**Background**

A university research group studies parallel mechanisms for measuring small parts. It needs a laboratory coordinate measuring machine of that kind, which it can calibrate, take apart and alter. One machine will be built.

**Goals**

- Measure anywhere in a 100 mm cube directly above the granite plate.
- Carry a probe of up to 0.2 kg.
- Read the tip's position in steps of 0.005 mm or finer, and repeat within 0.02 mm from any side.
- Run each driven axis at up to 100 mm/s between points and 20 mm/s while measuring.
- Park with at least 150 mm free between plate and probe tip.
- Cost matters: this is modest laboratory apparatus, not a premium instrument.

**Constraints**

- It stands on the group's steel-faced table top, 1,095 x 1,080 x 145 mm, which may be drilled and tapped. A shelf hangs 650 mm above it, which can be taken down for assembly.
- The granite plate is 300 x 300 x 100 mm.
- The group owns the probe: an inductive gauge head with an 8 mm stem and 10 mm of travel, which measures along its axis only. Its meter has an over-range contact.
- The control cabinet has three 100 V amplifiers for 50 W servo motors, with over-travel inputs, a main contactor, spare relays and 24 V at 1 A. It connects by one 37-way signal plug and one 12-way power plug.
- Two people must be able to lift it off the table: 20 kg at most, without plate and meter.
- A latching stop button must be within reach. A cut cable or lost supply must never let the probe drive on into the work.
- The room is dry and held near 20 °C. Use is a few hours a day.
- The maker is a small milling and turning shop with access to sheet-metal work. Its largest machine travels 400 mm, and one fitter does all the assembly.

The designer's answer:

## Three drives, and a probe that may lean

Three amplifiers mean three driven axes, so a six-strut platform is out. Three telescopic struts remain, each with a ball joint at one end and a hinge at the other. Which end gets the ball decides the reach.

| Choice | Taken | Alternative | Why it loses |
|---|---|---|---|
| Joint order | balls on the frame, hinges on the stage | hinges on the frame, balls on the stage | the stage would mostly tilt in place: with the tip 76.5 mm below it, 71 mm sideways asks 68° |
| Frame | bolted octahedral truss | welded portal | its seats, a metre apart, exceed the 400 mm machine travel |
| Screw | Tr10 x 2, sliding | ball screw | it could run back under the weight and need a brake |
| Motor | under the strut, through mitre gears | in line | the 83 mm motor would lengthen the strut and widen the frame |
| Length reading | motor encoder | scale on each strut | better, but three scales strain a modest budget |

With the balls on the frame, the stage swings like a pendulum from their plane. At the cube's top corners the tip is 71 mm off centre and 297 mm below that plane, so the probe leans by roughly atan(71/297) = 13°. Calibration has to account for this.

At rest each strut is 610 mm from hinge to ball and rises at 30°. The balls sit 505 mm above the table. At 45° the same strut would put them at 631 mm, and the nodes would foul the shelf.

## Stroke and stops

The cube asks a strut to shorten by up to 88 mm and lengthen by up to 60. Limit switches stand at 89 and 62, and soft stops at 92 and 65. With all three struts 60 in, the tip parks 166 mm above the plate.

All switches open when they see a magnet on the sliding tube. Extension is allowed only while current flows through the outer limits and the meter's over-range contact, so a broken core bars it. Through relays in the cabinet, an open home switch bars its strut from retracting while another is open too, which keeps the struts from lying flat.

The meter trips after 2 mm of probe travel and leaves 8. With all three struts extending at full speed, the probe drops at about 260 mm/s at the top of the cube. If stopping takes 20 ms, that uses 5.2.

## What the drive must give

The hanging weight is about 0.5 kg per strut at the hinge, plus a third of the probe: 5.6 N. At rest that asks 5.6/sin 30° = 11 N. At the top corner one strut lies only 12° from the stage's plane. The other two relieve it, so it asks less than 5.6/sin 12° = 27 N.

- **Torque:** the screw takes 1.12 N mm per newton at a friction of 0.17, and nuts and guides drag 60 N mm. At 80 N that is (80 x 1.12 + 60)/0.95 = 157 N mm, against the motor's 159.
- **Peak:** held to 0.36 N m, the motor gives 250 N.
- **Speed:** 100 mm/s on a 2 mm lead is 3,000 rpm, the motor's rating.
- **Holding:** the lead angle is 4° and the friction angle nearly 10°, so no brake is needed.
- **Reading:** 2,000 counts a turn give 0.001 mm of strut.

The screw runs in a pair of 6 x 17 x 6 angular contact bearings, back to back. The tube clamp's spigot holds their outer rings against the housing's shoulder, so thrust never reaches the gears. The gears keep 0.05 mm of backlash, which is 0.002 mm of strut.

## Taking out the play

**Nuts.** A bronze nut drives the sliding tube. An acetal follower with a 30 N spring takes up the thread's backlash.

**Guides.** Two acetal sleeves guide square tubes, which also stop rotation. Two walls of each sleeve are plain. The other two carry sprung gibs that hold the tube against the first two.

**Ball joints.** A lapped 25.4 mm ball hangs in a greased acetal cone, the datum. A cup with a 6 N spring follows from behind.

**Stage hinges.** Each knuckle swings on two 3 mm ball-ended pins in 60° bronze seats. One seat sits on a leaf cut from the knuckle. A quarter turn of its M6 x 0.75 pin bends the leaf 0.19 mm, which at an estimated 150 N/mm gives 28 N. The two seats then hold 2 x 28/tan 30° = 97 N along the strut before one lifts.

## A truss that is trued by hand

Three top beams of 1,044 mm, three bottom beams of 838 and six diagonals of 596 make triangles throughout. With all three struts at 250 N, each has 125 N of vertical pull. Each diagonal takes half of that over 0.70, and with the frame's weight about 120 N. On 157 mm² of channel this is under 1 MPa, so bolting and handling set the section: 31.75 x 25.4 x 2.

Sawn lengths and milled wedges will not meet exactly. Each diagonal therefore ends in a stud with M8 on one end and M8 x 1 on the other: one turn moves it 0.25 mm. The bottom beams go on after truing.

Two top corners overhang the table, one by about 130 mm, where people could run into the sawn channel ends. Each has a rubber cap, 20 mm thick, screwed to its node. At 96 mm the cap is wider than the 83 mm across the ends, and it stands outside the struts and cables.

## Materials and processes for a single machine

At one machine, nothing repays a mould or die. Shapes are kept to what a vise, a chuck or a saw can hold.

| Pieces | Material | Process | What it asks of the shape |
|---|---|---|---|
| Beams, diagonals | 6063-T6 channel | saw, drill; diagonals' ends milled | stock section |
| Fixed and sliding tubes | 6063-T6 square tube | saw, drill; grease slot milled | sleeves fitted to the measured tubes |
| Nodes, feet, wedges, housings, clamps, knuckles | 6061-T6 | mill | open pockets, rounded corners |
| Pivot bosses, probe holder | 6061-T6 | turn, then mill | round bodies |
| Stage | 6061-T6, anodised | mill | three forks, indexed |
| Ball studs, stems, adjusting studs | stainless 303 | turn, mill flats | thread reliefs or plain middles |
| Hinge pins | stainless 420 | turn, harden and grind the end | thread stays soft |
| Ball seats, cups | acetal | turn | open cones |
| Sleeves, follower nuts | acetal | mill; nut threads on the lathe | open windows |
| Drive nuts | phosphor bronze | mill, thread on the lathe | short thread |
| Gibs; gib springs | acetal; 301 strip | laser; laser and roll | flat blanks |
| Junction box | 5052-H32 | laser, fold | open corners |
| Corner caps | NBR rubber, 30 mm slab | saw, bore with a sharpened tube | flat T of one thickness |

Motors, gears, screws, bearings, balls, switches, magnets, die springs and connectors are bought.

## Cables and the junction box

Each motor's two cables leave in free loops, because the strut swings, and plug together on a rear top beam. Those of the two front struts run inside the channels to the rear corner, and all go down from there to the junction box. Its 37-way signal and 12-way power sockets, with four pins a motor, match the cabinet's plugs, and about 0.5 A is drawn of the 1 A at 24 V, the cabinet's relays included. One lead per strut serves its three switches. The probe's lead lies in an open loop behind the plate, which the stage draws on as it rises. Toothed washers earth the anodised top beams and diagonals.

## Assembly and service

1. Build the feet and bolt them down. Add the diagonals, nodes and top beams, true the frame, then fit the bottom beams.
2. Set down plate, meter and box.
3. Build each strut on the bench and screw it onto its ball stud.
4. Lower in the stage, lock each datum pin, then preload the sprung one.
5. Lay the cables and screw on the corner caps, then test earth, stop and limits, home, and calibrate.

The screw is oiled through a hole beside the clamp. Set screws behind the ball joints stay within reach.

## Check against the brief

| Target | Verdict |
|---|---|
| 100 mm cube | met as drawn: needs −88 to +60, limits at −89 and +62; the inner switch's trip has to be measured, and if it comes 1 mm early the switch must move toward the buffer |
| 0.2 kg probe | met: under 30 N at the worst corner, against 80 rated and 97 at the hinge |
| 0.005 mm reading step | met: about 0.003 at the worst corner |
| 0.02 mm repeat | missed sideways high in the cube, where 0.03 to 0.05 is likely; elsewhere to be tested |
| 100 and 20 mm/s per axis | met: 100 mm/s takes the rated 3,000 rpm, and 30 N then asks 99 of the 159 N mm |
| 150 mm when parked | met: 166 |
| Under the 650 mm shelf | met: about 570 with cable loops |
| 20 kg | met: an estimated 183 kg in all, less table 140, plate 26 and meter 2.4, leaves about 15 |
| Stop button | met from the left, 170 mm in from the table's edge; from the front it is 870 mm away, so the cabinet must get a second one, which is left out of the model with the cabinet; the group has still to say if that is within reach |
| Cut cable, lost supply | not met yet, and to be tested: cut outer-limit and meter-contact lines bar extension, but a broken probe lead may not trip the meter. A normally closed switch on the probe holder, tripped by the plunger and wired on its own lead in series with the meter's contact, must leave the 5.2 mm for stopping |
| Modest cost | not costed: parts and shop hours have to be priced and put to the group before release |

Weak spots, all still open:

- Friction in the sliding joints may leave 0.01 to 0.02 mm of sideways reversal low over the plate, and 0.03 to 0.05 with the struts 50 in. Approaching from above avoids most of it. The ball joints must still roll on caged balls instead of sliding in acetal, which costs more; a trial joint and a stage hinge, which still slides, have to show their friction together down to (0.02 − 0.006)/0.05 = 28%, since the gears' backlash can take 3 x 0.002 = 0.006 mm at the worst corner.
- No sensor sees the screws' warmth or wear. At rest 135 mm of screw grows 0.0016 mm a kelvin and moves the tip twice that, so 6 K uses up the 0.02. Unless a measuring run stays well below this, each strut needs a scale.
- Above 97 N along a strut a hinge seat lifts, though the motor can give 250. Such a crash calls for recalibration. Except to back off a buffer, the amplifiers must be held to 0.17 N m, or 90 N; what the rotor's momentum adds has to be worked out.
- The probe does not sense a knock from the side. The tip's 1 mm neck should bend first, at 17 N; the side load that the head bears has to be had from its maker.
- With their caps, two top corners overhang the table by about 165 and 100 mm, and people can still run into them. A hard knock can bend a cap back onto the power cable that turns behind it, which then has to be looked over. The cable needs a guard between it and the cap, and the group must be asked whether a rail or wall can keep people off both corners.

The model below still lacks the plunger switch, the rolling joints and the guards between caps and cables. I hold back its release for these, which alter the probe holder, the junction box and the nodes, and for the open points above. The corner caps must be on before anyone works at the machine.

design.py (build123d, millimetres) builds the pieces and their assembly, and ends with product, the parts list, where each made piece names the folder of its shop programs. Its other words: bodies: what moves as one, the first standing still; joins: how the copies of a body hold; joints: a tree, each at 0 in the pose drawn; stops: copies that meet at the end of a range; loops: pins that close a linkage; couples: gears, screws, belts and cables; cables: drawn only; order: each copy with the way it comes from, and how far; show: about six seconds of the product at work; yearly: how many are made in a year; spec: the ratings, loads, sizes and flows of such a product; drives: what moves each axis; tools: tool points with their payload. Part 1 of 4:

FILE: design.py
"""Parallel-mechanism coordinate measuring machine: three ball-slide-hinge struts in an octahedral truss."""

from functools import cache
from math import acos, cos, pi, radians, sin, sqrt, tan
from typing import NamedTuple

from build123d import *


# ---------------------------------------------------------------- holes
PITCH = {2: 0.4, 2.5: 0.45, 3: 0.5, 4: 0.7, 5: 0.8, 6: 1.0, 8: 1.25}
FINE = {6: 0.75, 8: 1.0}
TAP_DRILL = {2: 1.6, 2.5: 2.05, 3: 2.5, 4: 3.3, 5: 4.2, 6: 5.0, 8: 6.8}
CLEARANCE = {3: 3.4, 4: 4.5, 5: 5.5, 6: 6.6, 8: 9.0}
COUNTERBORE = {3: 6.0, 4: 8.0, 6: 11.0}
POINT = 0.5 / tan(radians(59))  # height of a drill's point per diameter
LEAD_IN = 0.3
EAST, WEST, NORTH, SOUTH, UP, DOWN = (1, 0, 0), (-1, 0, 0), (0, 1, 0), (0, -1, 0), (0, 0, 1), (0, 0, -1)


class Holes(NamedTuple):
    """Like holes that enter at the points `at` and run along `way`."""

    kind: str
    d: float
    at: list
    way: tuple
    depth: float
    core: float  # drill size
    drilled: float  # depth of the drill's full diameter
    through: bool
    sink: tuple = ()  # counterbore: diameter, depth
    pitch: float = 0


def drilled(d, at, way, depth, through=True):
    return Holes("drill", d, at, way, depth, d, depth, through)


def clearance(size, at, way, depth, sink=0):
    return drilled(CLEARANCE[size], at, way, depth)._replace(sink=(COUNTERBORE[size], sink) if sink else ())


def tapped(size, at, way, depth, through=False, pitch=None):
    core, pitch = (round(size - pitch, 1), pitch) if pitch else (TAP_DRILL[size], PITCH[size])
    return Holes("tap", size, at, way, depth, core, depth + (0 if through else 3 * pitch), through, pitch=pitch)


def reamed(d, at, way, depth, through=False):
    return Holes("ream", d, at, way, depth, round(d - 0.2, 1), depth + (0 if through else 0.8), through)


def cut_holes(*sets):
    """Takes the holes out of the part that is being built, with their lead-ins and drill points."""
    for h in sets:
        r, core = h.d / 2, h.core / 2
        if h.sink:
            side = [(h.sink[0] / 2, -0.01), (h.sink[0] / 2, h.sink[1]), (r, h.sink[1])]
        else:
            side = [(r + LEAD_IN + 0.01, -0.01), (r, LEAD_IN)] if h.kind == "ream" else [(r, -0.01)]
        if h.through:
            side += [(r, h.depth + 0.01), (0, h.depth + 0.01)]
        else:
            side += [(r, h.depth), (core, h.depth), (core, h.drilled), (0, h.drilled + POINT * h.core)]
        with BuildPart(mode=Mode.PRIVATE) as tool:
            with BuildSketch(Plane.XZ):
                Polygon((0, -0.01), *dict.fromkeys(side), align=None)
            revolve(axis=Axis.Z)
        add([Plane(p, z_dir=h.way) * tool.part for p in h.at], mode=Mode.SUBTRACT)


def polar(r, angle, z=0):
    return Vector(r * cos(radians(angle)), r * sin(radians(angle)), z)


def corners(x, y, z=0, x0=0):
    return [(x0 + i * x, j * y, z) for i in (-1, 1) for j in (-1, 1)]


BASE = (Align.CENTER, Align.CENTER, Align.MIN)
HANG = (Align.CENTER, Align.CENTER, Align.MAX)

# ---------------------------------------------------------------- the mechanism
HINGE_R, HINGE_Z = 40, 199.5  # stage hinges, above the table top
LEG, SLOPE = 610, 30  # hinge to ball centre, and the strut's angle from level
RETRACT, EXTEND = 92, 65  # stroke each way, up to the buffers; the 100 mm measuring cube takes 88 and 60
HOME, LIMIT_IN, LIMIT_OUT = 60, 89, 62  # the home switch trips so far in, and the limit switches so far in and out
THIRDS = (0, 120, 240)
CORNER = Rot(0, 0, -30)
STRUT = CORNER * Pos(HINGE_R, 0, HINGE_Z) * Rot(0, -SLOPE, 0)  # x runs from the hinge to the ball
NODE = STRUT * Pos(LEG, 0, 0)

# ---------------------------------------------------------------- channels
WEB, FLANGE = 31.75, 25.4
WALL = 2.0
INSIDE = 27.5  # width of what lies between the flanges
TOP_APOTHEM, TOP_Z, TOP_HALF, TOP_BOLT = 324, 528, 522, 485  # every channel opens outward
BOTTOM_APOTHEM, BOTTOM_HALF, BOTTOM_BOLT = 272, 419, 375
DIAGONAL_L, DIAGONAL_ANGLE, DIAGONAL_LEAN = 580, 46, 13.5
TONGUE = 2  # the flanges stop this far below the top bolt
PLUG_L, PLUG_H, PLUG_BOLTS, PLUG_BEVEL = 64, 22.2, (526, 546), (12, 7)
STUD_Z = WALL + PLUG_H / 2
STUD_L, STUD_IN = 55, 14  # M8 in the plug and M8 x 1 in the lug: a turn moves the node 0.25, and it has three turns each way
STUD_PLAIN, STUD_FLATS, STUD_FLAT_L = (23, 31), 7, 6
TOOTHED_M6 = (6.4, 11, 0.7)  # these washers bite through the anodising and earth the channels

TOP_BEAM_HOLES = clearance(6, [(x, 0, 0) for x in (-TOP_BOLT, TOP_BOLT)], UP, WALL)
BOTTOM_BEAM_HOLES = clearance(6, [(x, 0, 0) for x in (-BOTTOM_BOLT, BOTTOM_BOLT)], UP, WALL)
DIAGONAL_TOP_HOLE = clearance(6, [(0, 0, WALL)], DOWN, WALL)
DIAGONAL_CROSS_HOLES = clearance(5, [(x, -WEB / 2, STUD_Z) for x in PLUG_BOLTS], NORTH, WEB)
PLUG_CROSS_HOLES = clearance(5, [(x - DIAGONAL_L, INSIDE / 2, 0) for x in PLUG_BOLTS], SOUTH, INSIDE)
PLUG_STUD_HOLE = tapped(8, [(0, 0, 0)], WEST, 22)

# ---------------------------------------------------------------- top node and ball joint (x along the strut, from the ball's centre)
NODE_W, CHEEK, CHEEK_R, CHEEK_CENTRE = 38.1, 6.35, 41, (38, -2)
NODE_FACE, NODE_WEB = -8.5, 36
WINDOW_R, WINDOW_FROM, WINDOW_CORNER = 35, 46, 5
BALL_D, NECK_D, BALL_THREAD = 25.4, 9.5, 9  # a lapped 1 inch ball, tapped M6
BALL_FLAT = sqrt(BALL_D**2 - NECK_D**2) / 2
SOCKET_D, SOCKET_FLOOR = 30, 17
# Friction in the joints bends the struts, so the seats are greased and no steeper than the ball's swing asks: it turns with 40 to 70 N mm
SEAT_GAP, SEAT_CONE, SEAT_PRESS = 2.5, 35, 0.04  # the front seat is the datum; the bore backs it, and the hanging weight draws the ball into it with 15 N
CUP_CONE, CUP_BORE, CUP_RECESS_D = 60, 26, 10
CUP_D, CUP_END, CUP_RECESS, CUP_SPOT_D, CUP_SPOT = 29.9, 16.7, 13.2, 6.4, 1  # the cup follows the ball, and can give 0.3
ADJUSTER_L = 16
RETAINER_T, RETAINER_BORE, RETAINER_SCREWS, RETAINER_CORNER = 4, 23, 14, 4
COLLAR_D, COLLAR_FROM, COLLAR_TO, COLLAR_FLATS = 13, 17, 21, 11
STUD_THREAD, RELIEF_D, RELIEF_W = 12, 6.2, 2.5  # M8 ends of ball stud and stem
STEM_D, STEM_L, STEM_FLATS, STEM_FLAT_AT, STEM_FLAT_L = 22, 36, 19, 10, 10
DOWEL_D, DOWEL_FIT = 5, 5.03  # the frame's dowels slide in, and are shut in by the wedges
TIGHT = 0.02  # a short pressed pin's hole is this much under it


class Coil(NamedTuple):
    """A compression spring with closed ends."""

    wire: float
    outer: float
    active: int
    free: float
    fitted: float


SOCKET_SPRING = Coil(0.6, 6, 6, 14.5, 10.3)  # 6 N more keep the ball in its front seat through wear and warmth
ADJUSTER_AT = CUP_END - CUP_SPOT + SOCKET_SPRING.fitted


class Wedge(NamedTuple):
    """A seat for a channel's web. x runs toward the thin end, from under the bolt; z stands on the base."""

    high: float
    angle: float
    thick_end: float
    thin_end: float
    width: float
    screw: float
    dowel: float
    dowel_depth: float
    floor: float = 8  # under the screw's head

    def z(self, x):
        return self.high - x * tan(radians(self.angle))

    def seat(self):
        return Pos(0, 0, self.high) * Rot(0, self.angle, 0)

    def bolt_hole(self):
        way = tuple(-Plane(self.seat()).z_dir)
        length = self.high / cos(radians(self.angle)) + 3 * tan(radians(self.angle))
        return tapped(6, [(0, 0, self.high)], way, length, True) if length < 25 else tapped(6, [(0, 0, self.high)], way, 16)

    def screw_hole(self):
        top = self.z(self.screw - COUNTERBORE[6] / 2)
        return clearance(6, [(self.screw, 0, top)], DOWN, top, top - self.floor)

    def dowel_hole(self):
        return reamed(DOWEL_FIT, [(self.dowel, 0, 0)], UP, self.dowel_depth)


TOP_SEAT = CORNER.inverse() * Pos(TOP_BOLT, -TOP_APOTHEM, TOP_Z)
BEAM_WEDGE = Wedge(-TOP_SEAT.position.Y - NODE_W / 2, 30, -57, 24, WEB, -22, 6, 6.5)
BEAM_WEDGE_AT = CORNER * Pos(TOP_SEAT.position.X, -NODE_W / 2, TOP_Z) * Rot(90, 0, 0)
DIAGONAL_FOOTPRINT = (24, -NODE_W / 2, -27.5)
LEAN_NORMAL, LEAN_RISE = (Vector(v).rotate(Axis.X, -DIAGONAL_LEAN) for v in (SOUTH, UP))
CHEEK_NORMAL = polar(1, 240)
DIAGONAL_WEDGE = Wedge(15, LEAN_NORMAL.get_angle(CHEEK_NORMAL), -30, 16, 22.2, -21, 5, 6.5)
DIAGONAL_WEDGE_AT = Plane((NODE * Pos(DIAGONAL_FOOTPRINT)).position, x_dir=LEAN_NORMAL - CHEEK_NORMAL * LEAN_NORMAL.dot(CHEEK_NORMAL), z_dir=CHEEK_NORMAL).location


def on_cheek(which, y):
    """Where the wedges' screws or dowels meet the node."""
    spots = [(NODE.inverse() * at * Pos(getattr(wedge, which), 0, 0)).position for wedge, at in ((BEAM_WEDGE, BEAM_WEDGE_AT), (DIAGONAL_WEDGE, DIAGONAL_WEDGE_AT))]
    return [(p.X, y, p.Z) for p in spots]


NODE_SCREW_HOLES = [tapped(6, on_cheek("screw", side * NODE_W / 2), (0, -side, 0), 14) for side in (1, -1)]
NODE_DOWEL_HOLES = reamed(DOWEL_FIT, on_cheek("dowel", NODE_W / 2), SOUTH, NODE_W, True)
NODE_RETAINER_HOLES = tapped(3, [(NODE_FACE, y, z) for y, z, _ in corners(RETAINER_SCREWS, RETAINER_SCREWS)], EAST, 7)
NODE_ADJUSTER_HOLE = tapped(8, [(SOCKET_FLOOR, 0, 0)], EAST, NODE_WEB - SOCKET_FLOOR, True)
NODE_EARTH_HOLE = tapped(4, [(NODE_WEB, 0, -34)], WEST, 9)  # the rear node takes the frame's earth lead, and the other two a corner cap
# The cap's neck stands between the cheeks, below the socket adjuster; its head lies beyond the channels' sawn ends and the cable that turns round one of them
BUMPER_FROM, BUMPER_TO, BUMPER_W, BUMPER_NECK, BUMPER_Z, BUMPER_CORNER = 84, 104, 96, 24.4, (-44, -14), 8
BUMPER_FLOOR, BUMPER_BORE = 5, 10  # under the screw's washer, and the way in for both
BUMPER_HOLE = drilled(CLEARANCE[4], [(BUMPER_TO, 0, NODE_EARTH_HOLE.at[0][2])], WEST, BUMPER_TO - NODE_WEB)._replace(sink=(BUMPER_BORE, BUMPER_TO - NODE_WEB - BUMPER_FLOOR))
BALL_HOLE = tapped(6, [(0, 0, -BALL_FLAT)], UP, BALL_THREAD + 2)
RETAINER_HOLES = clearance(3, corners(RETAINER_SCREWS, RETAINER_SCREWS, RETAINER_T), DOWN, RETAINER_T)
STEM_HOLE = tapped(8, [(0, 0, STEM_L)], DOWN, 15)

# ---------------------------------------------------------------- diagonal's lower end and foot
DIAGONAL_AT = Plane((DIAGONAL_WEDGE_AT * DIAGONAL_WEDGE.seat()).position, x_dir=-polar(1, DIAGONAL_ANGLE).rotate(Axis.X, 90 - DIAGONAL_LEAN), z_dir=LEAN_NORMAL).location
LUG_FROM, LUG_L, LUG_H, LUG_W, LUG_STEP, LUG_TONGUE, LUG_BOLT, LUG_ROOT = 606, 51, 25.4, 19, 31, 11.7, 41, 3.5
LUG_AT = DIAGONAL_AT * Pos(LUG_FROM, 0, STUD_Z) * Rot(90, 0, 0)
FOOT_W, FOOT_D, FOOT_H, FOOT_R = 44.4, 57, 79, 449.5
FOOT_WALL, FOOT_FLOOR, FOOT_CORNER = 6.35, 32, 8.5
FOOT_AT = Pos(0, -FOOT_R, 0)
BOSS_FLANGE_D, BOSS_FLANGE_T, BOSS_D, BOSS_FLAT, BOSS_PILOT_D, BOSS_PILOT_L, BOSS_PCD = 40, 6, 22, 7, 12, 4, 31
BOSS_SCREWS, BOSS_DOME, BOSS_PILOT = (60, 180, 300), 10, BOSS_PILOT_D - 0.04
_dome = (LUG_AT * Pos(LUG_BOLT, 0, LUG_H / 2 + BOSS_FLAT)).position
BOSS_L = _dome.X - FOOT_W / 2  # block's side to the centre of the dome
BOSS_AT = Plane((FOOT_W / 2, _dome.Y, _dome.Z), x_dir=-LEAN_RISE, z_dir=EAST).location
BOSS_SEAT = Pos(0, 0, BOSS_L) * Rot(0, 90 - DIAGONAL_ANGLE, 0) * Pos(0, 0, BOSS_FLAT)
BOTTOM_AT = Plane(polar(BOTTOM_APOTHEM, -30, WEB / 2), x_dir=polar(1, 240), z_dir=polar(1, -30)).location
_bolt = (BOTTOM_AT * Pos(BOTTOM_BOLT, 0, 0)).position
FOOT_WEDGE = Wedge(_bolt.X - FOOT_W / 2, 30, FOOT_R - FOOT_D / 2 + _bolt.Y, FOOT_R + FOOT_D / 2 + _bolt.Y, WEB, -28, 9, 7.9)
FOOT_WEDGE_AT = Plane((FOOT_W / 2, _bolt.Y, WEB / 2), x_dir=SOUTH, z_dir=EAST).location


def on_foot(place, spots, side):
    return [(side * p.X, p.Y, p.Z) for p in ((FOOT_AT.inverse() * place * Pos(s)).position for s in spots)]


FOOT_SIDE_HOLES = [
    [
        tapped(4, on_foot(BOSS_AT, [polar(BOSS_PCD / 2, a) for a in BOSS_SCREWS], side), (-side, 0, 0), FOOT_WALL + 6, True),
        tapped(6, on_foot(FOOT_WEDGE_AT, [(FOOT_WEDGE.screw, 0, 0)], side), (-side, 0, 0), 14),
    ]
    for side in (1, -1)
]
FOOT_PILOT_HOLE = reamed(BOSS_PILOT_D, on_foot(BOSS_AT, [(0, 0, 0)], 1), WEST, FOOT_W, True)
FOOT_DOWEL_HOLE = reamed(DOWEL_FIT, on_foot(FOOT_WEDGE_AT, [(FOOT_WEDGE.dowel, 0, 0)], 1), WEST, FOOT_W, True)
FOOT_BOLT_HOLE = clearance(8, [(0, 0, FOOT_FLOOR)], DOWN, FOOT_FLOOR)
LUG_STUD_HOLE = tapped(8, [(0, 0, 0)], EAST, 20, pitch=FINE[8])
LUG_BOLT_HOLE = clearance(5, [(LUG_BOLT, 0, LUG_H / 2)], DOWN, LUG_TONGUE)
BOSS_FLANGE_HOLES = clearance(4, [tuple(polar(BOSS_PCD / 2, a)) for a in BOSS_SCREWS], UP, BOSS_FLANGE_T)
BOSS_SEAT_HOLE = tapped(5, [tuple(BOSS_SEAT.position)], tuple(-Plane(BOSS_SEAT).z_dir), 10)

# ---------------------------------------------------------------- gear housing (x along the strut, from where the gear axes meet)
APEX = 501
HOUSING_FRONT, HOUSING_BACK = -41, LEG - COLLAR_TO - STEM_L - APEX
HOUSING_W, HOUSING_TOP, HOUSING_BOTTOM = 25.4, 11, -13
POST_W, POST_BACK, POST_BOTTOM, REAR_POST = 41.2, -21, -24.5, (13, 21)
GEAR_ROOM, GEAR_ROOM_W, GEAR_ROOM_CORNER = (POST_BACK, 11), 19.5, 4.2
BEARING_BORE, BEARING_D, BEARING_W, INNER_RING_D, OUTER_RING_BORE = 6, 17, 6, 9.5, 10.1  # 706A
# A matched pair stands back to back. The lock nut draws its inner rings together, which preloads it, and the clamp's spigot holds its outer rings
# against the housing's shoulder: the screw is solid both ways, and gives 0.01 under 250 N, a tenth of what would close the gears' mesh
SHOULDER, SHOULDER_D = -25, 14
BEARING_NIP = 0.02  # the spigot is faced so much longer than the room that the measured pair leaves
SPACER_D, SPACER_BORE, SPACER_T = 9, 6.1, 1.5
SHIELD_D, SHIELD_T = 13.4, 0.9  # the spacer's rim keeps what the gears throw off out of the bearings
BEARINGS_AT = (SHOULDER - 2 * BEARING_W, SHOULDER - BEARING_W)
MODULE, TEETH, FACE_WIDTH, MOUNTING, HUB_D, HUB_SCREW = 0.8, 20, 3.7, 18, 14, 14.5
BACKLASH = 0.05  # set with the hubs' screws: 0.002 of strut; the teeth get a tacky gear grease before the cover goes on
PLATE_T, PLATE_CORNER = 9.5, 3
MOTOR_FACE = POST_BOTTOM - PLATE_T
MOTOR_W, MOTOR_L, MOTOR_SPIGOT, MOTOR_PCD, MOTOR_SHAFT, MOTOR_SHAFT_L = 40, 83, 30, 46, 6, 25  # 40 mm servo flange
MOTOR_FLANGE_T, MOTOR_ENCODER_L, MOTOR_LEADS, MOTOR_OUTLET = 5, 24, (-52, -72), 26
MOTOR_SCREWS = [tuple(polar(MOTOR_PCD / 2, a)) for a in (45, 135, 225, 315)]
PLATE_SCREWS = [(-31, -8.5), (-31, 8.5), (17, -9), (17, 9)]
PLATE_DOWELS, PLATE_SINK = [(-31, -16), (-31, 16)], 3.5
CLAMP_BOLTS = [(y, z) for y in (-16.5, 16.5) for z in (-9, 6)]
COVER_T, COVER_ENDS, COVER_SCREWS, COVER_CORNER = 1.52, (-24, 24), [(17, -7), (17, 7)], 2
CLIP_SCREW = (32, -7)

HOUSING_TOP_HOLES = tapped(3, [(x, y, HOUSING_TOP) for x, y in [*COVER_SCREWS, CLIP_SCREW]], DOWN, 6)
HOUSING_PLATE_HOLES = tapped(3, [(x, y, POST_BOTTOM) for x, y in PLATE_SCREWS], UP, 8)
HOUSING_DOWEL_HOLES = reamed(3 - TIGHT, [(x, y, POST_BOTTOM) for x, y in PLATE_DOWELS], UP, 6)
HOUSING_CLAMP_HOLES = clearance(3, [(HOUSING_FRONT, y, z) for y, z in CLAMP_BOLTS], EAST, POST_BACK - HOUSING_FRONT)
HOUSING_NUT_HOLE = drilled(SHOULDER_D, [(HOUSING_FRONT, 0, 0)], EAST, POST_BACK - HOUSING_FRONT + 1)
HOUSING_STEM_HOLE = tapped(8, [(HOUSING_BACK, 0, 0)], WEST, 14)
PLATE_SCREW_HOLES = clearance(3, [(x, y, 0) for x, y in PLATE_SCREWS], UP, PLATE_T, PLATE_SINK)
PLATE_DOWEL_HOLES = reamed(3.03, [(x, y, 0) for x, y in PLATE_DOWELS], UP, PLATE_T, True)
PLATE_MOTOR_HOLES = tapped(4, MOTOR_SCREWS, UP, PLATE_T, True)

# ---------------------------------------------------------------- telescope (stations along the strut, from the hinge)
FIXED_W, TUBE_CORNER = 22.225, 2.4
SLIDING_W, TUBE_WALL = 15.875, 1.6
FIXED_BORE, SLIDING_BORE = FIXED_W - 2 * TUBE_WALL, SLIDING_W - 2 * TUBE_WALL
CLAMP_NIP = 0.04  # the cap lands on the saddle when it has squeezed the tube so much
CLAMP_AT, CLAMP_L, CLAMP_END, CLAMP_TOP, CLAMP_BOTTOM = APEX + HOUSING_FRONT, 56, 8, FIXED_W / 2 - CLAMP_NIP, -17
CLAMP_BORE = 12
CLAMP_RELIEF, CLAMP_RELIEF_ANGLE, CLAMP_RELIEF_PAST = 4.2, 30, 0.1  # the saddle's corners are relieved into its sides, so that the end wall backs the buffer
CAP_L, CAP_T, CAP_SCREWS = 36, 4.8, (12, 16)
SPIGOT_L = BEARINGS_AT[0] - HOUSING_FRONT + BEARING_NIP
MOUTH, MOUTH_FLANGE, SLEEVE_L, SLEEVE_CORNER, SLEEVE_CAP = 140, 3, 23, 1.5, 2
RUNNING, SNUG = 0.15, 0.04  # off the tubes' measured sizes: all three struts are cut from the same two lengths
# Two walls of each sleeve fill the gap between the tubes. The other two are relieved, and have a window with a sprung gib, which holds the tubes against the first two.
GUIDE_GAP = (FIXED_BORE - SLIDING_W) / 2
GIB_WINDOW, GIB_CORNER, GIB_PLAY, GIB_T = (19, 6), 1.6, 0.2, 1
LEAF_L, LEAF_W, LEAF_T, LEAF_CORNER, LEAF_FREE = 18.4, 5.6, 0.3, 1.5, 8  # bowed 8 degrees more than it sits, it presses with 6 N, or 8 on a gib 0.1 too thick
LEAF_BOW = GUIDE_GAP - GIB_T - LEAF_T
LEAF_R = LEAF_L**2 / (8 * LEAF_BOW) + LEAF_BOW / 2
LOWER_GIBS, UPPER_GIBS = (EAST, SOUTH), (WEST, SOUTH)  # in a sleeve x points down; the strut's weight bears on the plain walls
LOWER_GIB_AT, UPPER_GIB_AT = SLEEVE_L / 2, -SLEEVE_L / 2
PLUG_W, CLAMP_SLOT, SPIGOT_D = SLIDING_BORE - SNUG, FIXED_W + SNUG, BEARING_D - SNUG
_relief = Vector(-CLAMP_END, CLAMP_SLOT / 2) - polar(CLAMP_RELIEF - CLAMP_RELIEF_PAST, CLAMP_RELIEF_ANGLE)
CLAMP_RELIEFS = [(_relief.X, side * _relief.Y) for side in (1, -1)]
FIXED_FROM, FIXED_TO = MOUTH + MOUTH_FLANGE, CLAMP_AT - CLAMP_END
SCREW_D, LEAD, SCREW_COLLAR_D, GEAR_SEAT_D, GEAR_SEAT_END = 10, 2, 8.5, 5, -9  # Tr10 x 2, greased, which holds by itself
BUFFER_D, BUFFER_T = 18, 6  # the inner stop, of rubber
# The nut's spring stands between the follower and the upper sleeve's cap, and so presses tube, pins and nut one way, as the stage's weight does.
# Together they are 37 N. The guide's faces bear 57 N, or 73 with thick gibs, and drag 20 to 26 N even when they run dry at a friction of 0.35.
NUT_SPRING = Coil(1.3, 15.6, 3, 18, 9)  # 30 N
FOLLOWER_W, FOLLOWER_HEAD, FOLLOWER_HUB_D, FOLLOWER_HUB = 18.8, 5, 12.8, 4  # the fixed tube keeps it from turning
FOLLOWER_AT = FIXED_TO - BUFFER_T - RETRACT - FOLLOWER_HEAD
SLIDING_FROM, SLIDING_TO = 26, FOLLOWER_AT - NUT_SPRING.fitted - SLEEVE_CAP
NUT_SUNK, NUT_L, NUT_THREAD_L, NUT_BORE, NUT_CORNER = 0.5, 26, 14, 10.2, 1.2
PIN_AT, PIN_HEAD_D, PIN_D, PIN_L, PIN_FIT = 18, 5, 4, 1, 0.03  # they drop in through the gibs' windows, their heads stop on the nut, and the leaves cover them
STOP_D, STOP_L, STOP_BORE = 12.5, 8, 6.1  # the outer stop: it gives 8 against its spring
STOP_SPRING_D, STOP_SPRING_BORE, STOP_SPRING_L, STOP_WASHER_T = 12, 6.6, 24, 1  # ISO 10243, 25 long when free
STOP_AT = SLIDING_TO - NUT_SUNK - NUT_L - EXTEND - STOP_L
GREASE_SLOT, GREASE_SLOT_AT = (12, 3.2), (218, 2.5)
OIL_HOLE_D, OIL_HOLE_AT = 3, FIXED_TO - BUFFER_T - 3  # over the screw, beside the clamp's cap
BRACKET_W, BRACKET_FOOT, BRACKET_DROP, BRACKET_SHELF, BRACKET_ROOT = 12.7, 4.8, 11.2, 3.2, 3.5
BRACKET_STEPS = (-48, -28, -3, 32)  # shelf, body, foot; from the clamp's lower end
BRACKET_SCREWS, SWITCH_SCREWS = (7, 25), (-44, -36)
SWITCH_FROM, SWITCH_L, SWITCH_W, SWITCH_H, SWITCH_LEAD, SWITCH_OUTLET = -59, 27, 12, 12, -54, 5
FLAG_L, FLAG_W, FLAG_T = 40, 6, 1  # a magnet under the sliding tube; it covers the home switch from there to the inner stop
FLAG_TO = CLAMP_AT - CLAMP_L + SWITCH_FROM + SWITCH_L / 2 - HOME
LIMIT_L, LIMIT_W, LIMIT_T, LIMIT_SCREWS = 22, 7, 3.5, (-7.5, 7.5)
LIMIT_IN_AT, LIMIT_OUT_AT = FLAG_TO + LIMIT_IN - (CLAMP_AT - CLAMP_L), FLAG_TO - FLAG_L - LIMIT_OUT  # screwed on the bracket, and bonded under the fixed tube
SLEEVE_WASHER = (2.7, 6, 0.5)

CLAMP_CAP_HOLES = tapped(3, corners(*CAP_SCREWS, CLAMP_TOP, CAP_L / 2 - CLAMP_L), DOWN, 9)
CLAMP_END_HOLES = tapped(3, [(0, y, z) for y, z in CLAMP_BOLTS], WEST, 12)
CLAMP_SCREW_HOLE = drilled(CLAMP_BORE, [(SPIGOT_L, 0, 0)], WEST, SPIGOT_L + CLAMP_END)
CLAMP_BRACKET_HOLES = tapped(3, [(x - CLAMP_L, 0, CLAMP_BOTTOM) for x in BRACKET_SCREWS], UP, -CLAMP_BOTTOM - FIXED_W / 2, True)
CAP_HOLES = clearance(3, corners(*CAP_SCREWS, CAP_T), DOWN, CAP_T)
SLEEVE_SCREW_HOLES = [tapped(2.5, [(LOWER_GIB_AT, y * FIXED_W / 2, z * FIXED_W / 2)], (0, -y, -z), TUBE_WALL, True) for y, z in ((0, 1), (1, 0))]  # seated, they stop 0.7 short of the sliding tube
OIL_HOLE = drilled(OIL_HOLE_D, [(OIL_HOLE_AT - FIXED_FROM, 0, FIXED_W / 2)], DOWN, TUBE_WALL)
SLIDING_PIN_HOLES = [reamed(PIN_HEAD_D, [(SLIDING_TO - PIN_AT, y * SLIDING_W / 2, -x * SLIDING_W / 2)], (0, -y, x), TUBE_WALL, True) for x, y, _ in UPPER_GIBS]
LOWER_SLEEVE_HOLES = [drilled(2.6, [(-x * FIXED_BORE / 2, -y * FIXED_BORE / 2, LOWER_GIB_AT)], (x, y, 0), GUIDE_GAP) for x, y, _ in LOWER_GIBS]
SLEEVE_CAP_HOLE = drilled(SCREW_D + 1, [(0, 0, SLEEVE_CAP)], DOWN, SLEEVE_CAP)
NUT_THREAD = tapped(SCREW_D, [(0, 0, 0)], DOWN, NUT_THREAD_L, True, LEAD)
FOLLOWER_THREAD = tapped(SCREW_D, [(0, 0, FOLLOWER_HEAD)], DOWN, FOLLOWER_HEAD + FOLLOWER_HUB, True, LEAD)
NUT_CLEARANCE = drilled(NUT_BORE, [(0, 0, -NUT_L)], UP, NUT_L - NUT_THREAD_L)
NUT_PIN_HOLES = [drilled(PIN_D, [(x * PLUG_W / 2, y * PLUG_W / 2, NUT_SUNK - PIN_AT)], (-x, -y, 0), PLUG_W / 4) for x, y, _ in UPPER_GIBS]
BRACKET_LIMIT_HOLES = tapped(2, [(LIMIT_IN_AT + x, 0, 0) for x in LIMIT_SCREWS], DOWN, 5.5)
BRACKET_HOLES = [
    clearance(3, [(x, 0, -BRACKET_FOOT) for x in BRACKET_SCREWS], UP, BRACKET_FOOT),
    clearance(3, [(x, 0, -BRACKET_DROP) for x in SWITCH_SCREWS], UP, BRACKET_SHELF),
]

# ---------------------------------------------------------------- hinge, stage and probe (z from the hinge plane)
KNUCKLE_W, EYE_R, KNUCKLE_PLUG, CROSS_SCREW, KNUCKLE_CHAMFER = 19, 9.5, 26, 40, 0.8
KNUCKLE_WASHER = (4.3, 9, 0.8)
BUSH_D, BUSH_L, BUSH_FLANGE_D, BUSH_FLANGE_T, BUSH_PRESS, BUSH_BORE = 8, 4.5, 11, 1, 0.03, 2  # pressed in with a feeler blade in the knuckle's slit
# Each knuckle swings on the hardened ball ends of two pins, which stand in the greased cones of its bushes. One bush sits in the solid side and is the datum.
# The other sits on a leaf spring of 150 N/mm that is cut from the knuckle. Its pin is screwed in a quarter turn past touching, and locked: 0.19 and 29 N,
# which hold 100 N along the strut, and which bedding-in or the lock nut change by a tenth. The slit shuts before the leaf can yield
TINE_T, TINE_WINDOW, TINE_WINDOW_AT, TINE_SLIT = 1.7, (16, 7), 15, 0.8  # the leaf is drawn unbent
TINE_SLIT_AT = KNUCKLE_W / 2 - TINE_T - TINE_WINDOW[1] / 2
HINGE_PIN, HINGE_PIN_END, HINGE_SLOT = 6, 11.5, (1, 1.2)  # M6 x 0.75
HINGE_BALL_D, HINGE_BALL_SUNK, HINGE_BALL_FLAT, HINGE_CONE = 3, 0.5, 30, 30  # the ball is faced off 30 degrees from its pole
HINGE_TIP = (HINGE_BALL_D / 2 * sin(radians(HINGE_BALL_FLAT)), -HINGE_BALL_SUNK - HINGE_BALL_D / 2 * cos(radians(HINGE_BALL_FLAT)))
HINGE_SEAT_D = HINGE_BALL_D / cos(radians(HINGE_CONE)) + 2 * HINGE_BALL_SUNK * tan(radians(HINGE_CONE))
HINGE_THREAD_FROM = (HINGE_PIN - HINGE_BALL_D) / 2
BUSH_FACE = KNUCKLE_W / 2 + BUSH_FLANGE_T
FORK_W, FORK_GAP, FORK_FLOOR, FORK_END, FORK_ROOT, STAGE_WAIST = 34.4, 22, 27, 48, 5, 8
STAGE_TOP, STAGE_BOTTOM, STAGE_SCREW_Z = 7.4, -18, -5
HOLDER_D, HOLDER_HEAD_D, HOLDER_TOP, HOLDER_NOSE, HOLDER_END, HOLDER_END_D = 19, 22, 42, -52, -62, 12
PROBE_D, PROBE_SEAT, HOLDER_BORE = 8, 40, 9  # 8 h6 gauge stem in 8 H7
SLIT_W, SLIT_L, PINCH_Z, PINCH_Y, PINCH_FLOOR = 1, 34, -45, 6.6, 3.5
PROBE_FROM, PROBE_TO, PROBE_BOOT, PLUNGER_D, TIP_D, TIP_Z = -60, 32, 44, 4, 3, -76.5
# The head measures over the first 2 of its travel. The meter then bars the drives, and 8 are left to stop in, against the plunger's light spring.
# That takes 20 ms: 1 at working speed, and 5.2 at full speed at the top of the measuring cube
PLUNGER_TRAVEL, PLUNGER_L = 10, 50
TIP_NECK_D, TIP_NECK_L, TIP_SEAT, TIP_THREAD = 1, 3.5, -70.5, 4  # a knock from the side bends the neck at 17 N and spares the head; the tip unscrews
PLUNGER_HOLE = tapped(2.5, [(0, 0, TIP_SEAT)], UP, TIP_THREAD + 1)

KNUCKLE_BUSH_HOLE = reamed(BUSH_D, [(0, KNUCKLE_W / 2, 0)], SOUTH, KNUCKLE_W, True)
KNUCKLE_CROSS_HOLE = drilled(4.1, [(CROSS_SCREW, PLUG_W / 2, 0)], SOUTH, SLIDING_BORE)
SLIDING_CROSS_HOLE = drilled(4.1, [(CROSS_SCREW, SLIDING_W / 2, 0)], SOUTH, SLIDING_W)
FORKS = [Rot(0, 0, a) for a in THIRDS]
STAGE_PIN_HOLES = [tapped(HINGE_PIN, [tuple((f * Pos(HINGE_R, -FORK_W / 2, 0)).position)], tuple(polar(1, a + 90)), FORK_W, True, FINE[HINGE_PIN]) for f, a in zip(FORKS, THIRDS)]
STAGE_WAIST_R = (FORK_W / 2 + STAGE_WAIST) / sin(radians(60)) - STAGE_WAIST
STAGE_HOLDER_SCREW = tapped(4, [tuple(polar(STAGE_WAIST_R + 0.3, -60, STAGE_SCREW_Z))], tuple(polar(1, 120)), STAGE_WAIST_R - HOLDER_D / 2 + 1, True)
PINCH_CLEARANCE = clearance(3, [(HOLDER_D / 2, y, PINCH_Z) for y in (-PINCH_Y, PINCH_Y)], WEST, HOLDER_D / 2, HOLDER_D / 2 - PINCH_FLOOR)
PINCH_THREADS = tapped(3, [(-SLIT_W / 2, y, PINCH_Z) for y in (-PINCH_Y, PINCH_Y)], WEST, HOLDER_D / 2 - 2, True)

# ---------------------------------------------------------------- on the table (u, v along its edges, from the machine's axis)
TABLE_U, TABLE_V, TABLE_H, TABLE_SEAM, TABLE_CORNER = (-580, 515), (-510, 570), 145, 70, 20
TABLE_TURN = Rot(0, 0, -30)
TABLE_SOCKETS, TABLE_SOCKET_PITCH = (-39, 37), 275
TABLE_GRID, TABLE_GRID_PITCH = (410, -225), 50
TABLE_PLUGS, TABLE_PLUG_D, TABLE_PLUG_T = (TABLE_SOCKETS[0], -415), 9, 3
TABLE_JOINTS, TABLE_JOINT_PITCH = -40, 340
GRANITE_W, GRANITE_H, GRANITE_AT, INSERT_PITCH = 300, 100, (-12, 7), 200
PAD_D, PAD_H, PAD_R, PAD_EDGE = 30, 7, 130, 1
GAUGE_BLOCK, GAUGE_AT = (35, 60, 9), (3, -18)
METER_W, METER_D, METER_H, METER_AT, METER_FEET, METER_FRONT = 155, 100, 202, (407.5, -40), 5, 14
METER_PANEL_TOP, METER_DIAL = 103, (140, 118, 196)
METER_KNOBS, METER_LAMPS = [(53, 67), (53, 29)], [(-19, 93), (17, 93)]
METER_RANGE_KNOB, METER_SOCKETS, METER_ZERO_SCREW = (-55, 30), [(-40, 40), (40, 40)], (0, 110.5)

# ---------------------------------------------------------------- junction box
BOX_AT, BOX_L, BOX_W, BOX_H, SHEET, BEND_R = (-462, 385), 170, 92, 49.4, 1.52, 1.6
BOX_SCREWS = [(x, y) for x in (-68, 60) for y in (-22, 22)]  # into the table
BOX_RELIEF, STANDOFF_D = 1.6, 4.2
BOARD_L, BOARD_W, BOARD_T, BOARD_X, BOARD_CORNER, STANDOFF, PILLAR = 159, 74, 1.6, -3.5, 2, 8, 40
BOARD_SCREWS = [(x, y) for x in (-57, 71.5) for y in (-32, 32)]
GLANDS, GLAND_Z, GLAND_HOLE = [-44 + 21 * i for i in range(6)], 34, 12.2
LEAD_GLANDS, LEAD_GLAND_Z, LEAD_GLAND_HOLE = [x + 10.5 for x in GLANDS[:4]], 14, 8.2
ENCODER_PLUG_Y, LEAD_PLUG_Y, STOP_PLUG = -4, 10, (20, -26)
DSUB_CUTOUT, DSUB_CORNER, DSUB_Z, DSUB_SCREWS, DSUB_LOCKS = (59.1, 11.4), 2, STANDOFF + BOARD_T + 6.3, 63.5, 4.94  # D-sub 37, shell size C, mounted from behind
DSUB_SLOT, JACK_H = (DSUB_SCREWS + 3.1, 3.1), 4.8  # the jack screws' faces stand 6.3 from the socket's flange
POWER_HOLE, POWER_AT, EARTH_AT = 16.2, (0, 36), (24, 36)
END_HOLES = [(POWER_HOLE, POWER_AT), (CLEARANCE[4], EARTH_AT)]
STOP_HOLE, STOP_BUTTON_AT, LID_EARTH = 16.2, (52, -25), (-30, -22)
RING_T, RING_REACH, RING_BARREL, TOOTHED_T = 0.8, 13, 3.6, 0.5
TABLE_EARTHS = [(-535, 312), (-320, 465), (-540, 280)]  # for the box, the frame, and the cabinet's earth lead
LID_Z = STANDOFF + BOARD_T + PILLAR


# ================================================================ frame
def channel_section():
    with BuildSketch(Plane.YZ) as section:
        Rectangle(WEB, FLANGE, align=(Align.CENTER, Align.MIN))
        with Locations((0, WALL)):
            Rectangle(WEB - 2 * WALL, FLANGE, align=(Align.CENTER, Align.MIN), mode=Mode.SUBTRACT)
    return section.sketch


@cache
def make_top_beam():
    with BuildPart() as beam:
        extrude(channel_section(), TOP_HALF, both=True)
        cut_holes(TOP_BEAM_HOLES)
    return beam.part


@cache
def make_bottom_beam():
    with BuildPart() as beam:
        extrude(channel_section(), BOTTOM_HALF, both=True)
        cut_holes(BOTTOM_BEAM_HOLES)
    return beam.part


@cache
def make_diagonal():
    with BuildPart() as diagonal:
        extrude(Pos(TONGUE, 0, 0) * channel_section(), DIAGONAL_L - TONGUE, dir=EAST)
        with BuildSketch():
            Circle(WEB / 2)
            Rectangle(TONGUE, WEB, align=(Align.MIN, Align.CENTER))
        extrude(amount=WALL)
        cut_holes(DIAGONAL_TOP_HOLE, DIAGONAL_CROSS_HOLES)
    return diagonal.part


@cache
def make_diagonal_plug():
    with BuildPart() as plug:
        with BuildSketch(Plane.XZ):
            Polygon((0, -PLUG_H / 2), (0, PLUG_H / 2), (PLUG_BEVEL[0] - PLUG_L, PLUG_H / 2), (-PLUG_L, PLUG_H / 2 - PLUG_BEVEL[1]), (-PLUG_L, -PLUG_H / 2), align=None)
        extrude(amount=INSIDE / 2, both=True)
        cut_holes(PLUG_CROSS_HOLES, PLUG_STUD_HOLE)
    return plug.part


@cache
def make_adjusting_stud():
    """The coarse end lies at z = 0."""
    with BuildPart() as stud:
        Cylinder(4, STUD_L, align=BASE)
        chamfer(stud.edges().filter_by(GeomType.CIRCLE), 0.8)
        with Locations(*[(side * STUD_FLATS, 0, sum(STUD_PLAIN) / 2) for side in (1, -1)]):
            Box(STUD_FLATS, STUD_FLATS, STUD_FLAT_L, mode=Mode.SUBTRACT)
    return stud.part


@cache
def make_foot_lug():
    with BuildPart() as lug:
        with BuildSketch(Plane.XZ) as side:
            Rectangle(LUG_L, LUG_H, align=(Align.MIN, Align.CENTER))
            with Locations((LUG_STEP, LUG_H / 2 - LUG_TONGUE)):
                Rectangle(LUG_L, LUG_H, align=(Align.MIN, Align.MAX), mode=Mode.SUBTRACT)
            fillet(side.vertices().sort_by_distance((LUG_STEP, 0, 0))[0], LUG_ROOT)
        extrude(amount=LUG_W / 2, both=True)
        cut_holes(LUG_STUD_HOLE, LUG_BOLT_HOLE)
    return lug.part


@cache
def make_pivot_boss():
    with BuildPart() as boss:
        Cylinder(BOSS_PILOT / 2, BOSS_PILOT_L, align=HANG)
        chamfer(boss.edges().sort_by(Axis.Z)[0], 0.5)
        Cylinder(BOSS_FLANGE_D / 2, BOSS_FLANGE_T, align=BASE)
        chamfer(boss.edges().sort_by(Axis.Z)[-1], 0.5)
        with BuildSketch(Plane.XZ) as head:
            Rectangle(BOSS_D / 2, BOSS_L + BOSS_D / 2, align=(Align.MIN, Align.MIN))
            fillet(head.vertices().group_by(Axis.Y)[-1].sort_by(Axis.X)[-1], BOSS_DOME)
        revolve(axis=Axis.Z)
        split(bisect_by=Plane(BOSS_SEAT), keep=Keep.BOTTOM)
        cut_holes(BOSS_FLANGE_HOLES, BOSS_SEAT_HOLE)
    return boss.part


@cache
def make_foot_block():
    with BuildPart() as block:
        Box(FOOT_W, FOOT_D, FOOT_H, align=BASE)
        with BuildSketch(Plane.XY.offset(FOOT_H)):
            RectangleRounded(FOOT_W - 2 * FOOT_WALL, FOOT_D - 2 * FOOT_WALL, FOOT_CORNER)
        extrude(amount=FOOT_FLOOR - FOOT_H, mode=Mode.SUBTRACT)
        cut_holes(*FOOT_SIDE_HOLES[0], *FOOT_SIDE_HOLES[1], FOOT_PILOT_HOLE, FOOT_DOWEL_HOLE, FOOT_BOLT_HOLE)
    return block.part


@cache
def make_wedge(w):
    with BuildPart() as wedge:
        with BuildSketch(Plane.XZ):
            Polygon((w.thick_end, 0), (w.thin_end, 0), (w.thin_end, w.z(w.thin_end)), (w.thick_end, w.z(w.thick_end)), align=None)
        extrude(amount=w.width / 2, both=True)
        cut_holes(w.bolt_hole(), w.screw_hole(), w.dowel_hole())
    return wedge.part


def make_beam_wedge():
    return make_wedge(BEAM_WEDGE)


def make_diagonal_wedge():
    return make_wedge(DIAGONAL_WEDGE)


def make_foot_wedge():
    return make_wedge(FOOT_WEDGE)


@cache
def make_top_node():
    with BuildPart() as node:
        with BuildSketch(Plane.XZ):
            with Locations(CHEEK_CENTRE):
                Circle(CHEEK_R)
                Rectangle(CHEEK_CENTRE[0] - NODE_FACE, 2 * CHEEK_R, align=(Align.MAX, Align.CENTER))
        extrude(amount=NODE_W / 2, both=True)
        with BuildSketch(Plane.XZ) as window:
            with Locations(CHEEK_CENTRE):
                Circle(WINDOW_R)
            split(bisect_by=Plane.YZ.offset(WINDOW_FROM))
            fillet(window.vertices().group_by(Axis.X)[0], WINDOW_CORNER)
        extrude(amount=NODE_W / 2, both=True, mode=Mode.SUBTRACT)
        with Locations((NODE_WEB, 0, 0)):
            Box(2 * CHEEK_R, NODE_W - 2 * CHEEK, 3 * CHEEK_R, align=(Align.MIN, Align.CENTER, Align.CENTER), mode=Mode.SUBTRACT)
        with BuildSketch(Plane.YZ.offset(NODE_FACE)):
            Circle(SOCKET_D / 2)
        extrude(amount=SOCKET_FLOOR - NODE_FACE, mode=Mode.SUBTRACT)
        chamfer(node.faces().sort_by(Axis.X)[0].inner_wires()[0].edges(), 0.5)
        cut_holes(*NODE_SCREW_HOLES, NODE_DOWEL_HOLES, NODE_RETAINER_HOLES, NODE_ADJUSTER_HOLE, NODE_EARTH_HOLE)
    return node.part


@cache
def make_corner_cap():
    """Drawn in the node's place: x runs outward along the strut."""
    with BuildPart() as cap:
        with BuildSketch(Plane.XY.offset(BUMPER_Z[0])):
            with Locations((BUMPER_FROM, 0)):
                RectangleRounded(BUMPER_TO - BUMPER_FROM, BUMPER_W, BUMPER_CORNER, align=(Align.MIN, Align.CENTER))
            with Locations((NODE_WEB, 0)):
                Rectangle(BUMPER_FROM + BUMPER_CORNER - NODE_WEB, BUMPER_NECK, align=(Align.MIN, Align.CENTER))
        extrude(amount=BUMPER_Z[1] - BUMPER_Z[0])
        cut_holes(BUMPER_HOLE)
    return cap.part


# ================================================================ ball joint
def turned(*points):
    """A half section through (radius, z) points, to revolve about Z."""
    with BuildSketch(Plane.XZ) as section:
        Polygon(*points, align=None)
    return section.sketch


def thread_end(z):
    """The (radius, z) outline of an M8 end that hangs from a shoulder at z."""
    return [(RELIEF_D / 2, z), (RELIEF_D / 2, z - RELIEF_W), (4, z - RELIEF_W), (4, z - STUD_THREAD + 0.8), (3.2, z - STUD_THREAD), (0, z - STUD_THREAD)]


BALL_END = [(2.3, -BALL_FLAT), (2.3, 2 - BALL_FLAT), (3, 2 - BALL_FLAT), (3, BALL_THREAD - BALL_FLAT - 0.6), (2.4, BALL_THREAD - BALL_FLAT), (0, BALL_THREAD - BALL_FLAT)]  # M6, with its relief


@cache
def make_ball_stud():
    with BuildPart() as stud:
        revolve(turned(*BALL_END[::-1], (NECK_D / 2, -BALL_FLAT), (NECK_D / 2, -COLLAR_FROM), (COLLAR_D / 2, -COLLAR_FROM), (COLLAR_D / 2, -COLLAR_TO), *thread_end(-COLLAR_TO)), Axis.Z)
        with Locations(*[(side * (COLLAR_FLATS + COLLAR_D) / 2, 0, -COLLAR_FROM) for side in (1, -1)]):
            Box(COLLAR_D, COLLAR_D, COLLAR_TO - COLLAR_FROM, align=HANG, mode=Mode.SUBTRACT)
    return stud.part


def seat_radius(z):
    return BALL_D / 2 / cos(radians(SEAT_CONE)) - z * tan(radians(SEAT_CONE))


def in_cup(d):
    """The (radius, z) at which the thrust cup's cone is so wide."""
    return d / 2, BALL_D / 2 / sin(radians(CUP_CONE)) - d / 2 / tan(radians(CUP_CONE))


SEAT_D, SEAT_END = SOCKET_D + SEAT_PRESS, -NODE_FACE


@cache
def make_ball_seat():
    with BuildPart() as seat:
        revolve(turned((seat_radius(SEAT_GAP), SEAT_GAP), (SEAT_D / 2, SEAT_GAP), (SEAT_D / 2, SEAT_END), (seat_radius(SEAT_END), SEAT_END)), Axis.Z)
        chamfer(seat.edges().filter_by(GeomType.CIRCLE).group_by(SortBy.RADIUS)[-1], LEAD_IN)
    return seat.part


CUP_HOLLOW = [(CUP_BORE / 2, SEAT_GAP), in_cup(CUP_BORE), in_cup(CUP_RECESS_D), (CUP_RECESS_D / 2, CUP_RECESS)]


@cache
def make_thrust_cup():
    with BuildPart() as cup:
        revolve(turned((CUP_D / 2, SEAT_GAP), (CUP_D / 2, CUP_END), (0, CUP_END), (0, CUP_RECESS), *CUP_HOLLOW[::-1]), Axis.Z)
        chamfer(cup.edges().filter_by(GeomType.CIRCLE).group_by(SortBy.RADIUS)[-1], LEAD_IN)
        with Locations((0, 0, CUP_END)):
            Cylinder(CUP_SPOT_D / 2, CUP_SPOT, align=HANG, mode=Mode.SUBTRACT)
    return cup.part


def make_coil(coil):
    return make_ring(coil.outer - 2 * coil.wire, coil.outer, coil.fitted)


@cache
def make_socket_spring():
    return make_coil(SOCKET_SPRING)


@cache
def make_retainer():
    with BuildPart() as retainer:
        with BuildSketch():
            RectangleRounded(NODE_W, NODE_W, RETAINER_CORNER)
            Circle(RETAINER_BORE / 2, mode=Mode.SUBTRACT)
        extrude(amount=RETAINER_T)
        cut_holes(RETAINER_HOLES)
    return retainer.part


@cache
def make_stem():
    with BuildPart() as stem:
        revolve(turned((0, STEM_L), (STEM_D / 2 - 2, STEM_L), (STEM_D / 2, STEM_L - 2), (STEM_D / 2, 0.5), (STEM_D / 2 - 0.5, 0), *thread_end(0)), Axis.Z)
        with Locations(*[(side * (STEM_FLATS + STEM_D) / 2, 0, STEM_FLAT_AT) for side in (1, -1)]):
            Box(STEM_D, STEM_D, STEM_FLAT_L, mode=Mode.SUBTRACT)
        cut_holes(STEM_HOLE)
    return stem.part

# ================================================================ strut
@cache
def make_gear_housing():
    with BuildPart() as housing:
        with BuildSketch(Plane.XY.offset(POST_BOTTOM)) as plan:
            with Locations((HOUSING_FRONT, 0)):
                Rectangle(HOUSING_BACK - HOUSING_FRONT, HOUSING_W, align=(Align.MIN, Align.CENTER))
                Rectangle(POST_BACK - HOUSING_FRONT, POST_W, align=(Align.MIN, Align.CENTER))
            with Locations((sum(GEAR_ROOM) / 2, 0)):
                RectangleRounded(GEAR_ROOM[1] - GEAR_ROOM[0], GEAR_ROOM_W, GEAR_ROOM_CORNER, mode=Mode.SUBTRACT)
        extrude(amount=HOUSING_TOP - POST_BOTTOM)
        for start, end in ((POST_BACK, REAR_POST[0]), (REAR_POST[1], HOUSING_BACK)):
            with Locations((start, 0, HOUSING_BOTTOM)):
                Box(end - start, POST_W, POST_W, align=(Align.MIN, Align.CENTER, Align.MAX), mode=Mode.SUBTRACT)
        with BuildSketch(Plane.YZ.offset(HOUSING_FRONT)):
            Circle(BEARING_D / 2)
        extrude(amount=SHOULDER - HOUSING_FRONT, mode=Mode.SUBTRACT)
        chamfer(housing.faces().sort_by(Axis.X)[0].inner_wires()[0].edges(), 0.5)
        cut_holes(HOUSING_TOP_HOLES, HOUSING_PLATE_HOLES, HOUSING_DOWEL_HOLES, HOUSING_CLAMP_HOLES, HOUSING_NUT_HOLE, HOUSING_STEM_HOLE)
    return housing.part


@cache
def make_gear_cover():
    with BuildPart() as cover:
        with BuildSketch():
            with Locations((sum(COVER_ENDS) / 2, 0)):
                RectangleRounded(COVER_ENDS[1] - COVER_ENDS[0], HOUSING_W, COVER_CORNER)
            with Locations(*COVER_SCREWS):
                Circle(CLEARANCE[3] / 2, mode=Mode.SUBTRACT)
        extrude(amount=COVER_T)
    return cover.part


@cache
def make_motor_plate():
    with BuildPart() as plate:
        with BuildSketch():
            with Locations(((HOUSING_FRONT + REAR_POST[1]) / 2, 0)):
                RectangleRounded(REAR_POST[1] - HOUSING_FRONT, POST_W, PLATE_CORNER)
            Circle(MOTOR_SPIGOT / 2, mode=Mode.SUBTRACT)
        extrude(amount=PLATE_T)
        chamfer(plate.faces().sort_by(Axis.Z)[0].inner_wires()[0].edges(), LEAD_IN)
        cut_holes(PLATE_SCREW_HOLES, PLATE_DOWEL_HOLES, PLATE_MOTOR_HOLES)
    return plate.part


@cache
def make_tube_clamp():
    with BuildPart() as clamp:
        with Locations((0, 0, CLAMP_BOTTOM)):
            Box(CLAMP_L, POST_W, CLAMP_TOP - CLAMP_BOTTOM, align=(Align.MAX, Align.CENTER, Align.MIN))
        with BuildSketch(Plane.XY.offset(-FIXED_W / 2)):
            with Locations((-CLAMP_END, 0)):
                Rectangle(CLAMP_L, CLAMP_SLOT, align=(Align.MAX, Align.CENTER))
            with Locations(*CLAMP_RELIEFS):
                Circle(CLAMP_RELIEF)
        extrude(amount=FIXED_W, mode=Mode.SUBTRACT)
        with BuildSketch(Plane.YZ):
            Circle(SPIGOT_D / 2)
        extrude(amount=SPIGOT_L)
        chamfer(clamp.faces().sort_by(Axis.X)[-1].edges(), LEAD_IN)
        cut_holes(CLAMP_CAP_HOLES, CLAMP_END_HOLES, CLAMP_SCREW_HOLE, CLAMP_BRACKET_HOLES)
    return clamp.part


@cache
def make_clamp_cap():
    with BuildPart() as cap:
        Box(CAP_L, POST_W, CAP_T, align=BASE)
        cut_holes(CAP_HOLES)
    return cap.part


def tube_section(width):
    with BuildSketch(Plane.YZ) as section:
        RectangleRounded(width, width, TUBE_CORNER)
        offset(amount=-TUBE_WALL, mode=Mode.SUBTRACT)
    return section.sketch


@cache
def make_fixed_tube():
    with BuildPart() as tube:
        extrude(tube_section(FIXED_W), FIXED_TO - FIXED_FROM, dir=EAST)
        with BuildSketch(Plane.XZ.offset(FIXED_W / 2)):
            with Locations((GREASE_SLOT_AT[0] - FIXED_FROM, GREASE_SLOT_AT[1])):
                SlotOverall(*GREASE_SLOT)
        extrude(amount=-TUBE_WALL, mode=Mode.SUBTRACT)
        cut_holes(*SLEEVE_SCREW_HOLES, OIL_HOLE)
    return tube.part


@cache
def make_sliding_tube():
    with BuildPart() as tube:
        extrude(Pos(SLIDING_FROM, 0, 0) * tube_section(SLIDING_W), SLIDING_TO - SLIDING_FROM, dir=EAST)
        cut_holes(*SLIDING_PIN_HOLES, SLIDING_CROSS_HOLE)
    return tube.part


def sleeve_outside(gibs):
    with BuildSketch() as outside:
        with Locations((Vector(gibs[0]) + Vector(gibs[1])) * -RUNNING / 2):
            RectangleRounded(FIXED_BORE - RUNNING, FIXED_BORE - RUNNING, SLEEVE_CORNER)
    return outside.sketch


def sleeve_bore(gibs):
    with BuildSketch() as bore:
        with Locations((Vector(gibs[0]) + Vector(gibs[1])) * RUNNING / 2):
            RectangleRounded(SLIDING_W + RUNNING, SLIDING_W + RUNNING, TUBE_CORNER)
    return bore.sketch


def gib_planes(gibs, z):
    """The sliding tube's faces, under the middle of a sleeve's windows."""
    return [Plane(Vector(side) * SLIDING_W / 2 + Vector(0, 0, z), x_dir=UP, z_dir=side) for side in gibs]


@cache
def make_upper_sleeve():
    with BuildPart() as sleeve:
        extrude(Pos(0, 0, -SLEEVE_L) * sleeve_outside(UPPER_GIBS), SLEEVE_L + SLEEVE_CAP)
        extrude(sleeve_bore(UPPER_GIBS), -SLEEVE_L, mode=Mode.SUBTRACT)
        with BuildSketch(*gib_planes(UPPER_GIBS, UPPER_GIB_AT)):
            RectangleRounded(*GIB_WINDOW, GIB_CORNER)
        extrude(amount=GUIDE_GAP, mode=Mode.SUBTRACT)
        cut_holes(SLEEVE_CAP_HOLE)
    return sleeve.part


@cache
def make_lower_sleeve():
    with BuildPart() as sleeve:
        with BuildSketch():
            RectangleRounded(FIXED_W, FIXED_W, TUBE_CORNER)
        extrude(amount=-MOUTH_FLANGE)
        extrude(sleeve_outside(LOWER_GIBS), SLEEVE_L)
        extrude(sleeve_bore(LOWER_GIBS), SLEEVE_L, both=True, mode=Mode.SUBTRACT)
        with BuildSketch(*gib_planes(LOWER_GIBS, LOWER_GIB_AT)):
            RectangleRounded(*GIB_WINDOW, GIB_CORNER)
        extrude(amount=GUIDE_GAP, mode=Mode.SUBTRACT)
        cut_holes(*LOWER_SLEEVE_HOLES)
    return sleeve.part


@cache
def make_gib():
    with BuildPart() as gib:
        with BuildSketch():
            RectangleRounded(GIB_WINDOW[0] - GIB_PLAY, GIB_WINDOW[1] - GIB_PLAY, GIB_CORNER)
        extrude(amount=GIB_T)
    return gib.part


@cache
def make_gib_spring():
    """A bowed leaf: its crown lies on z = 0, and its ends bear on the gib."""
    with BuildPart() as leaf:
        with BuildSketch(Plane.XZ):
            with Locations((0, LEAF_R + LEAF_T)):
                Circle(LEAF_R + LEAF_T)
                Circle(LEAF_R, mode=Mode.SUBTRACT)
        extrude(amount=LEAF_W, both=True)
        with BuildSketch():
            RectangleRounded(LEAF_L, LEAF_W, LEAF_CORNER)
        extrude(amount=GUIDE_GAP, both=True, mode=Mode.INTERSECT)
    return leaf.part


@cache
def make_drive_nut():
    with BuildPart() as nut:
        with BuildSketch():
            RectangleRounded(PLUG_W, PLUG_W, NUT_CORNER)
        extrude(amount=-NUT_L)
        chamfer(nut.faces().sort_by(Axis.Z)[0].edges(), LEAD_IN)
        cut_holes(NUT_THREAD, NUT_CLEARANCE, *NUT_PIN_HOLES)
    return nut.part


@cache
def make_nut_pin():
    with BuildPart() as pin:
        Cylinder((PIN_HEAD_D - PIN_FIT) / 2, TUBE_WALL, align=BASE)
        Cylinder((PIN_D - PIN_FIT) / 2, PIN_L, align=HANG)
        chamfer(pin.edges().sort_by(Axis.Z)[0], 0.1)
    return pin.part


@cache
def make_follower_nut():
    with BuildPart() as nut:
        with BuildSketch():
            RectangleRounded(FOLLOWER_W, FOLLOWER_W, SLEEVE_CORNER)
        extrude(amount=FOLLOWER_HEAD)
        Cylinder(FOLLOWER_HUB_D / 2, FOLLOWER_HUB, align=HANG)
        cut_holes(FOLLOWER_THREAD)
    return nut.part
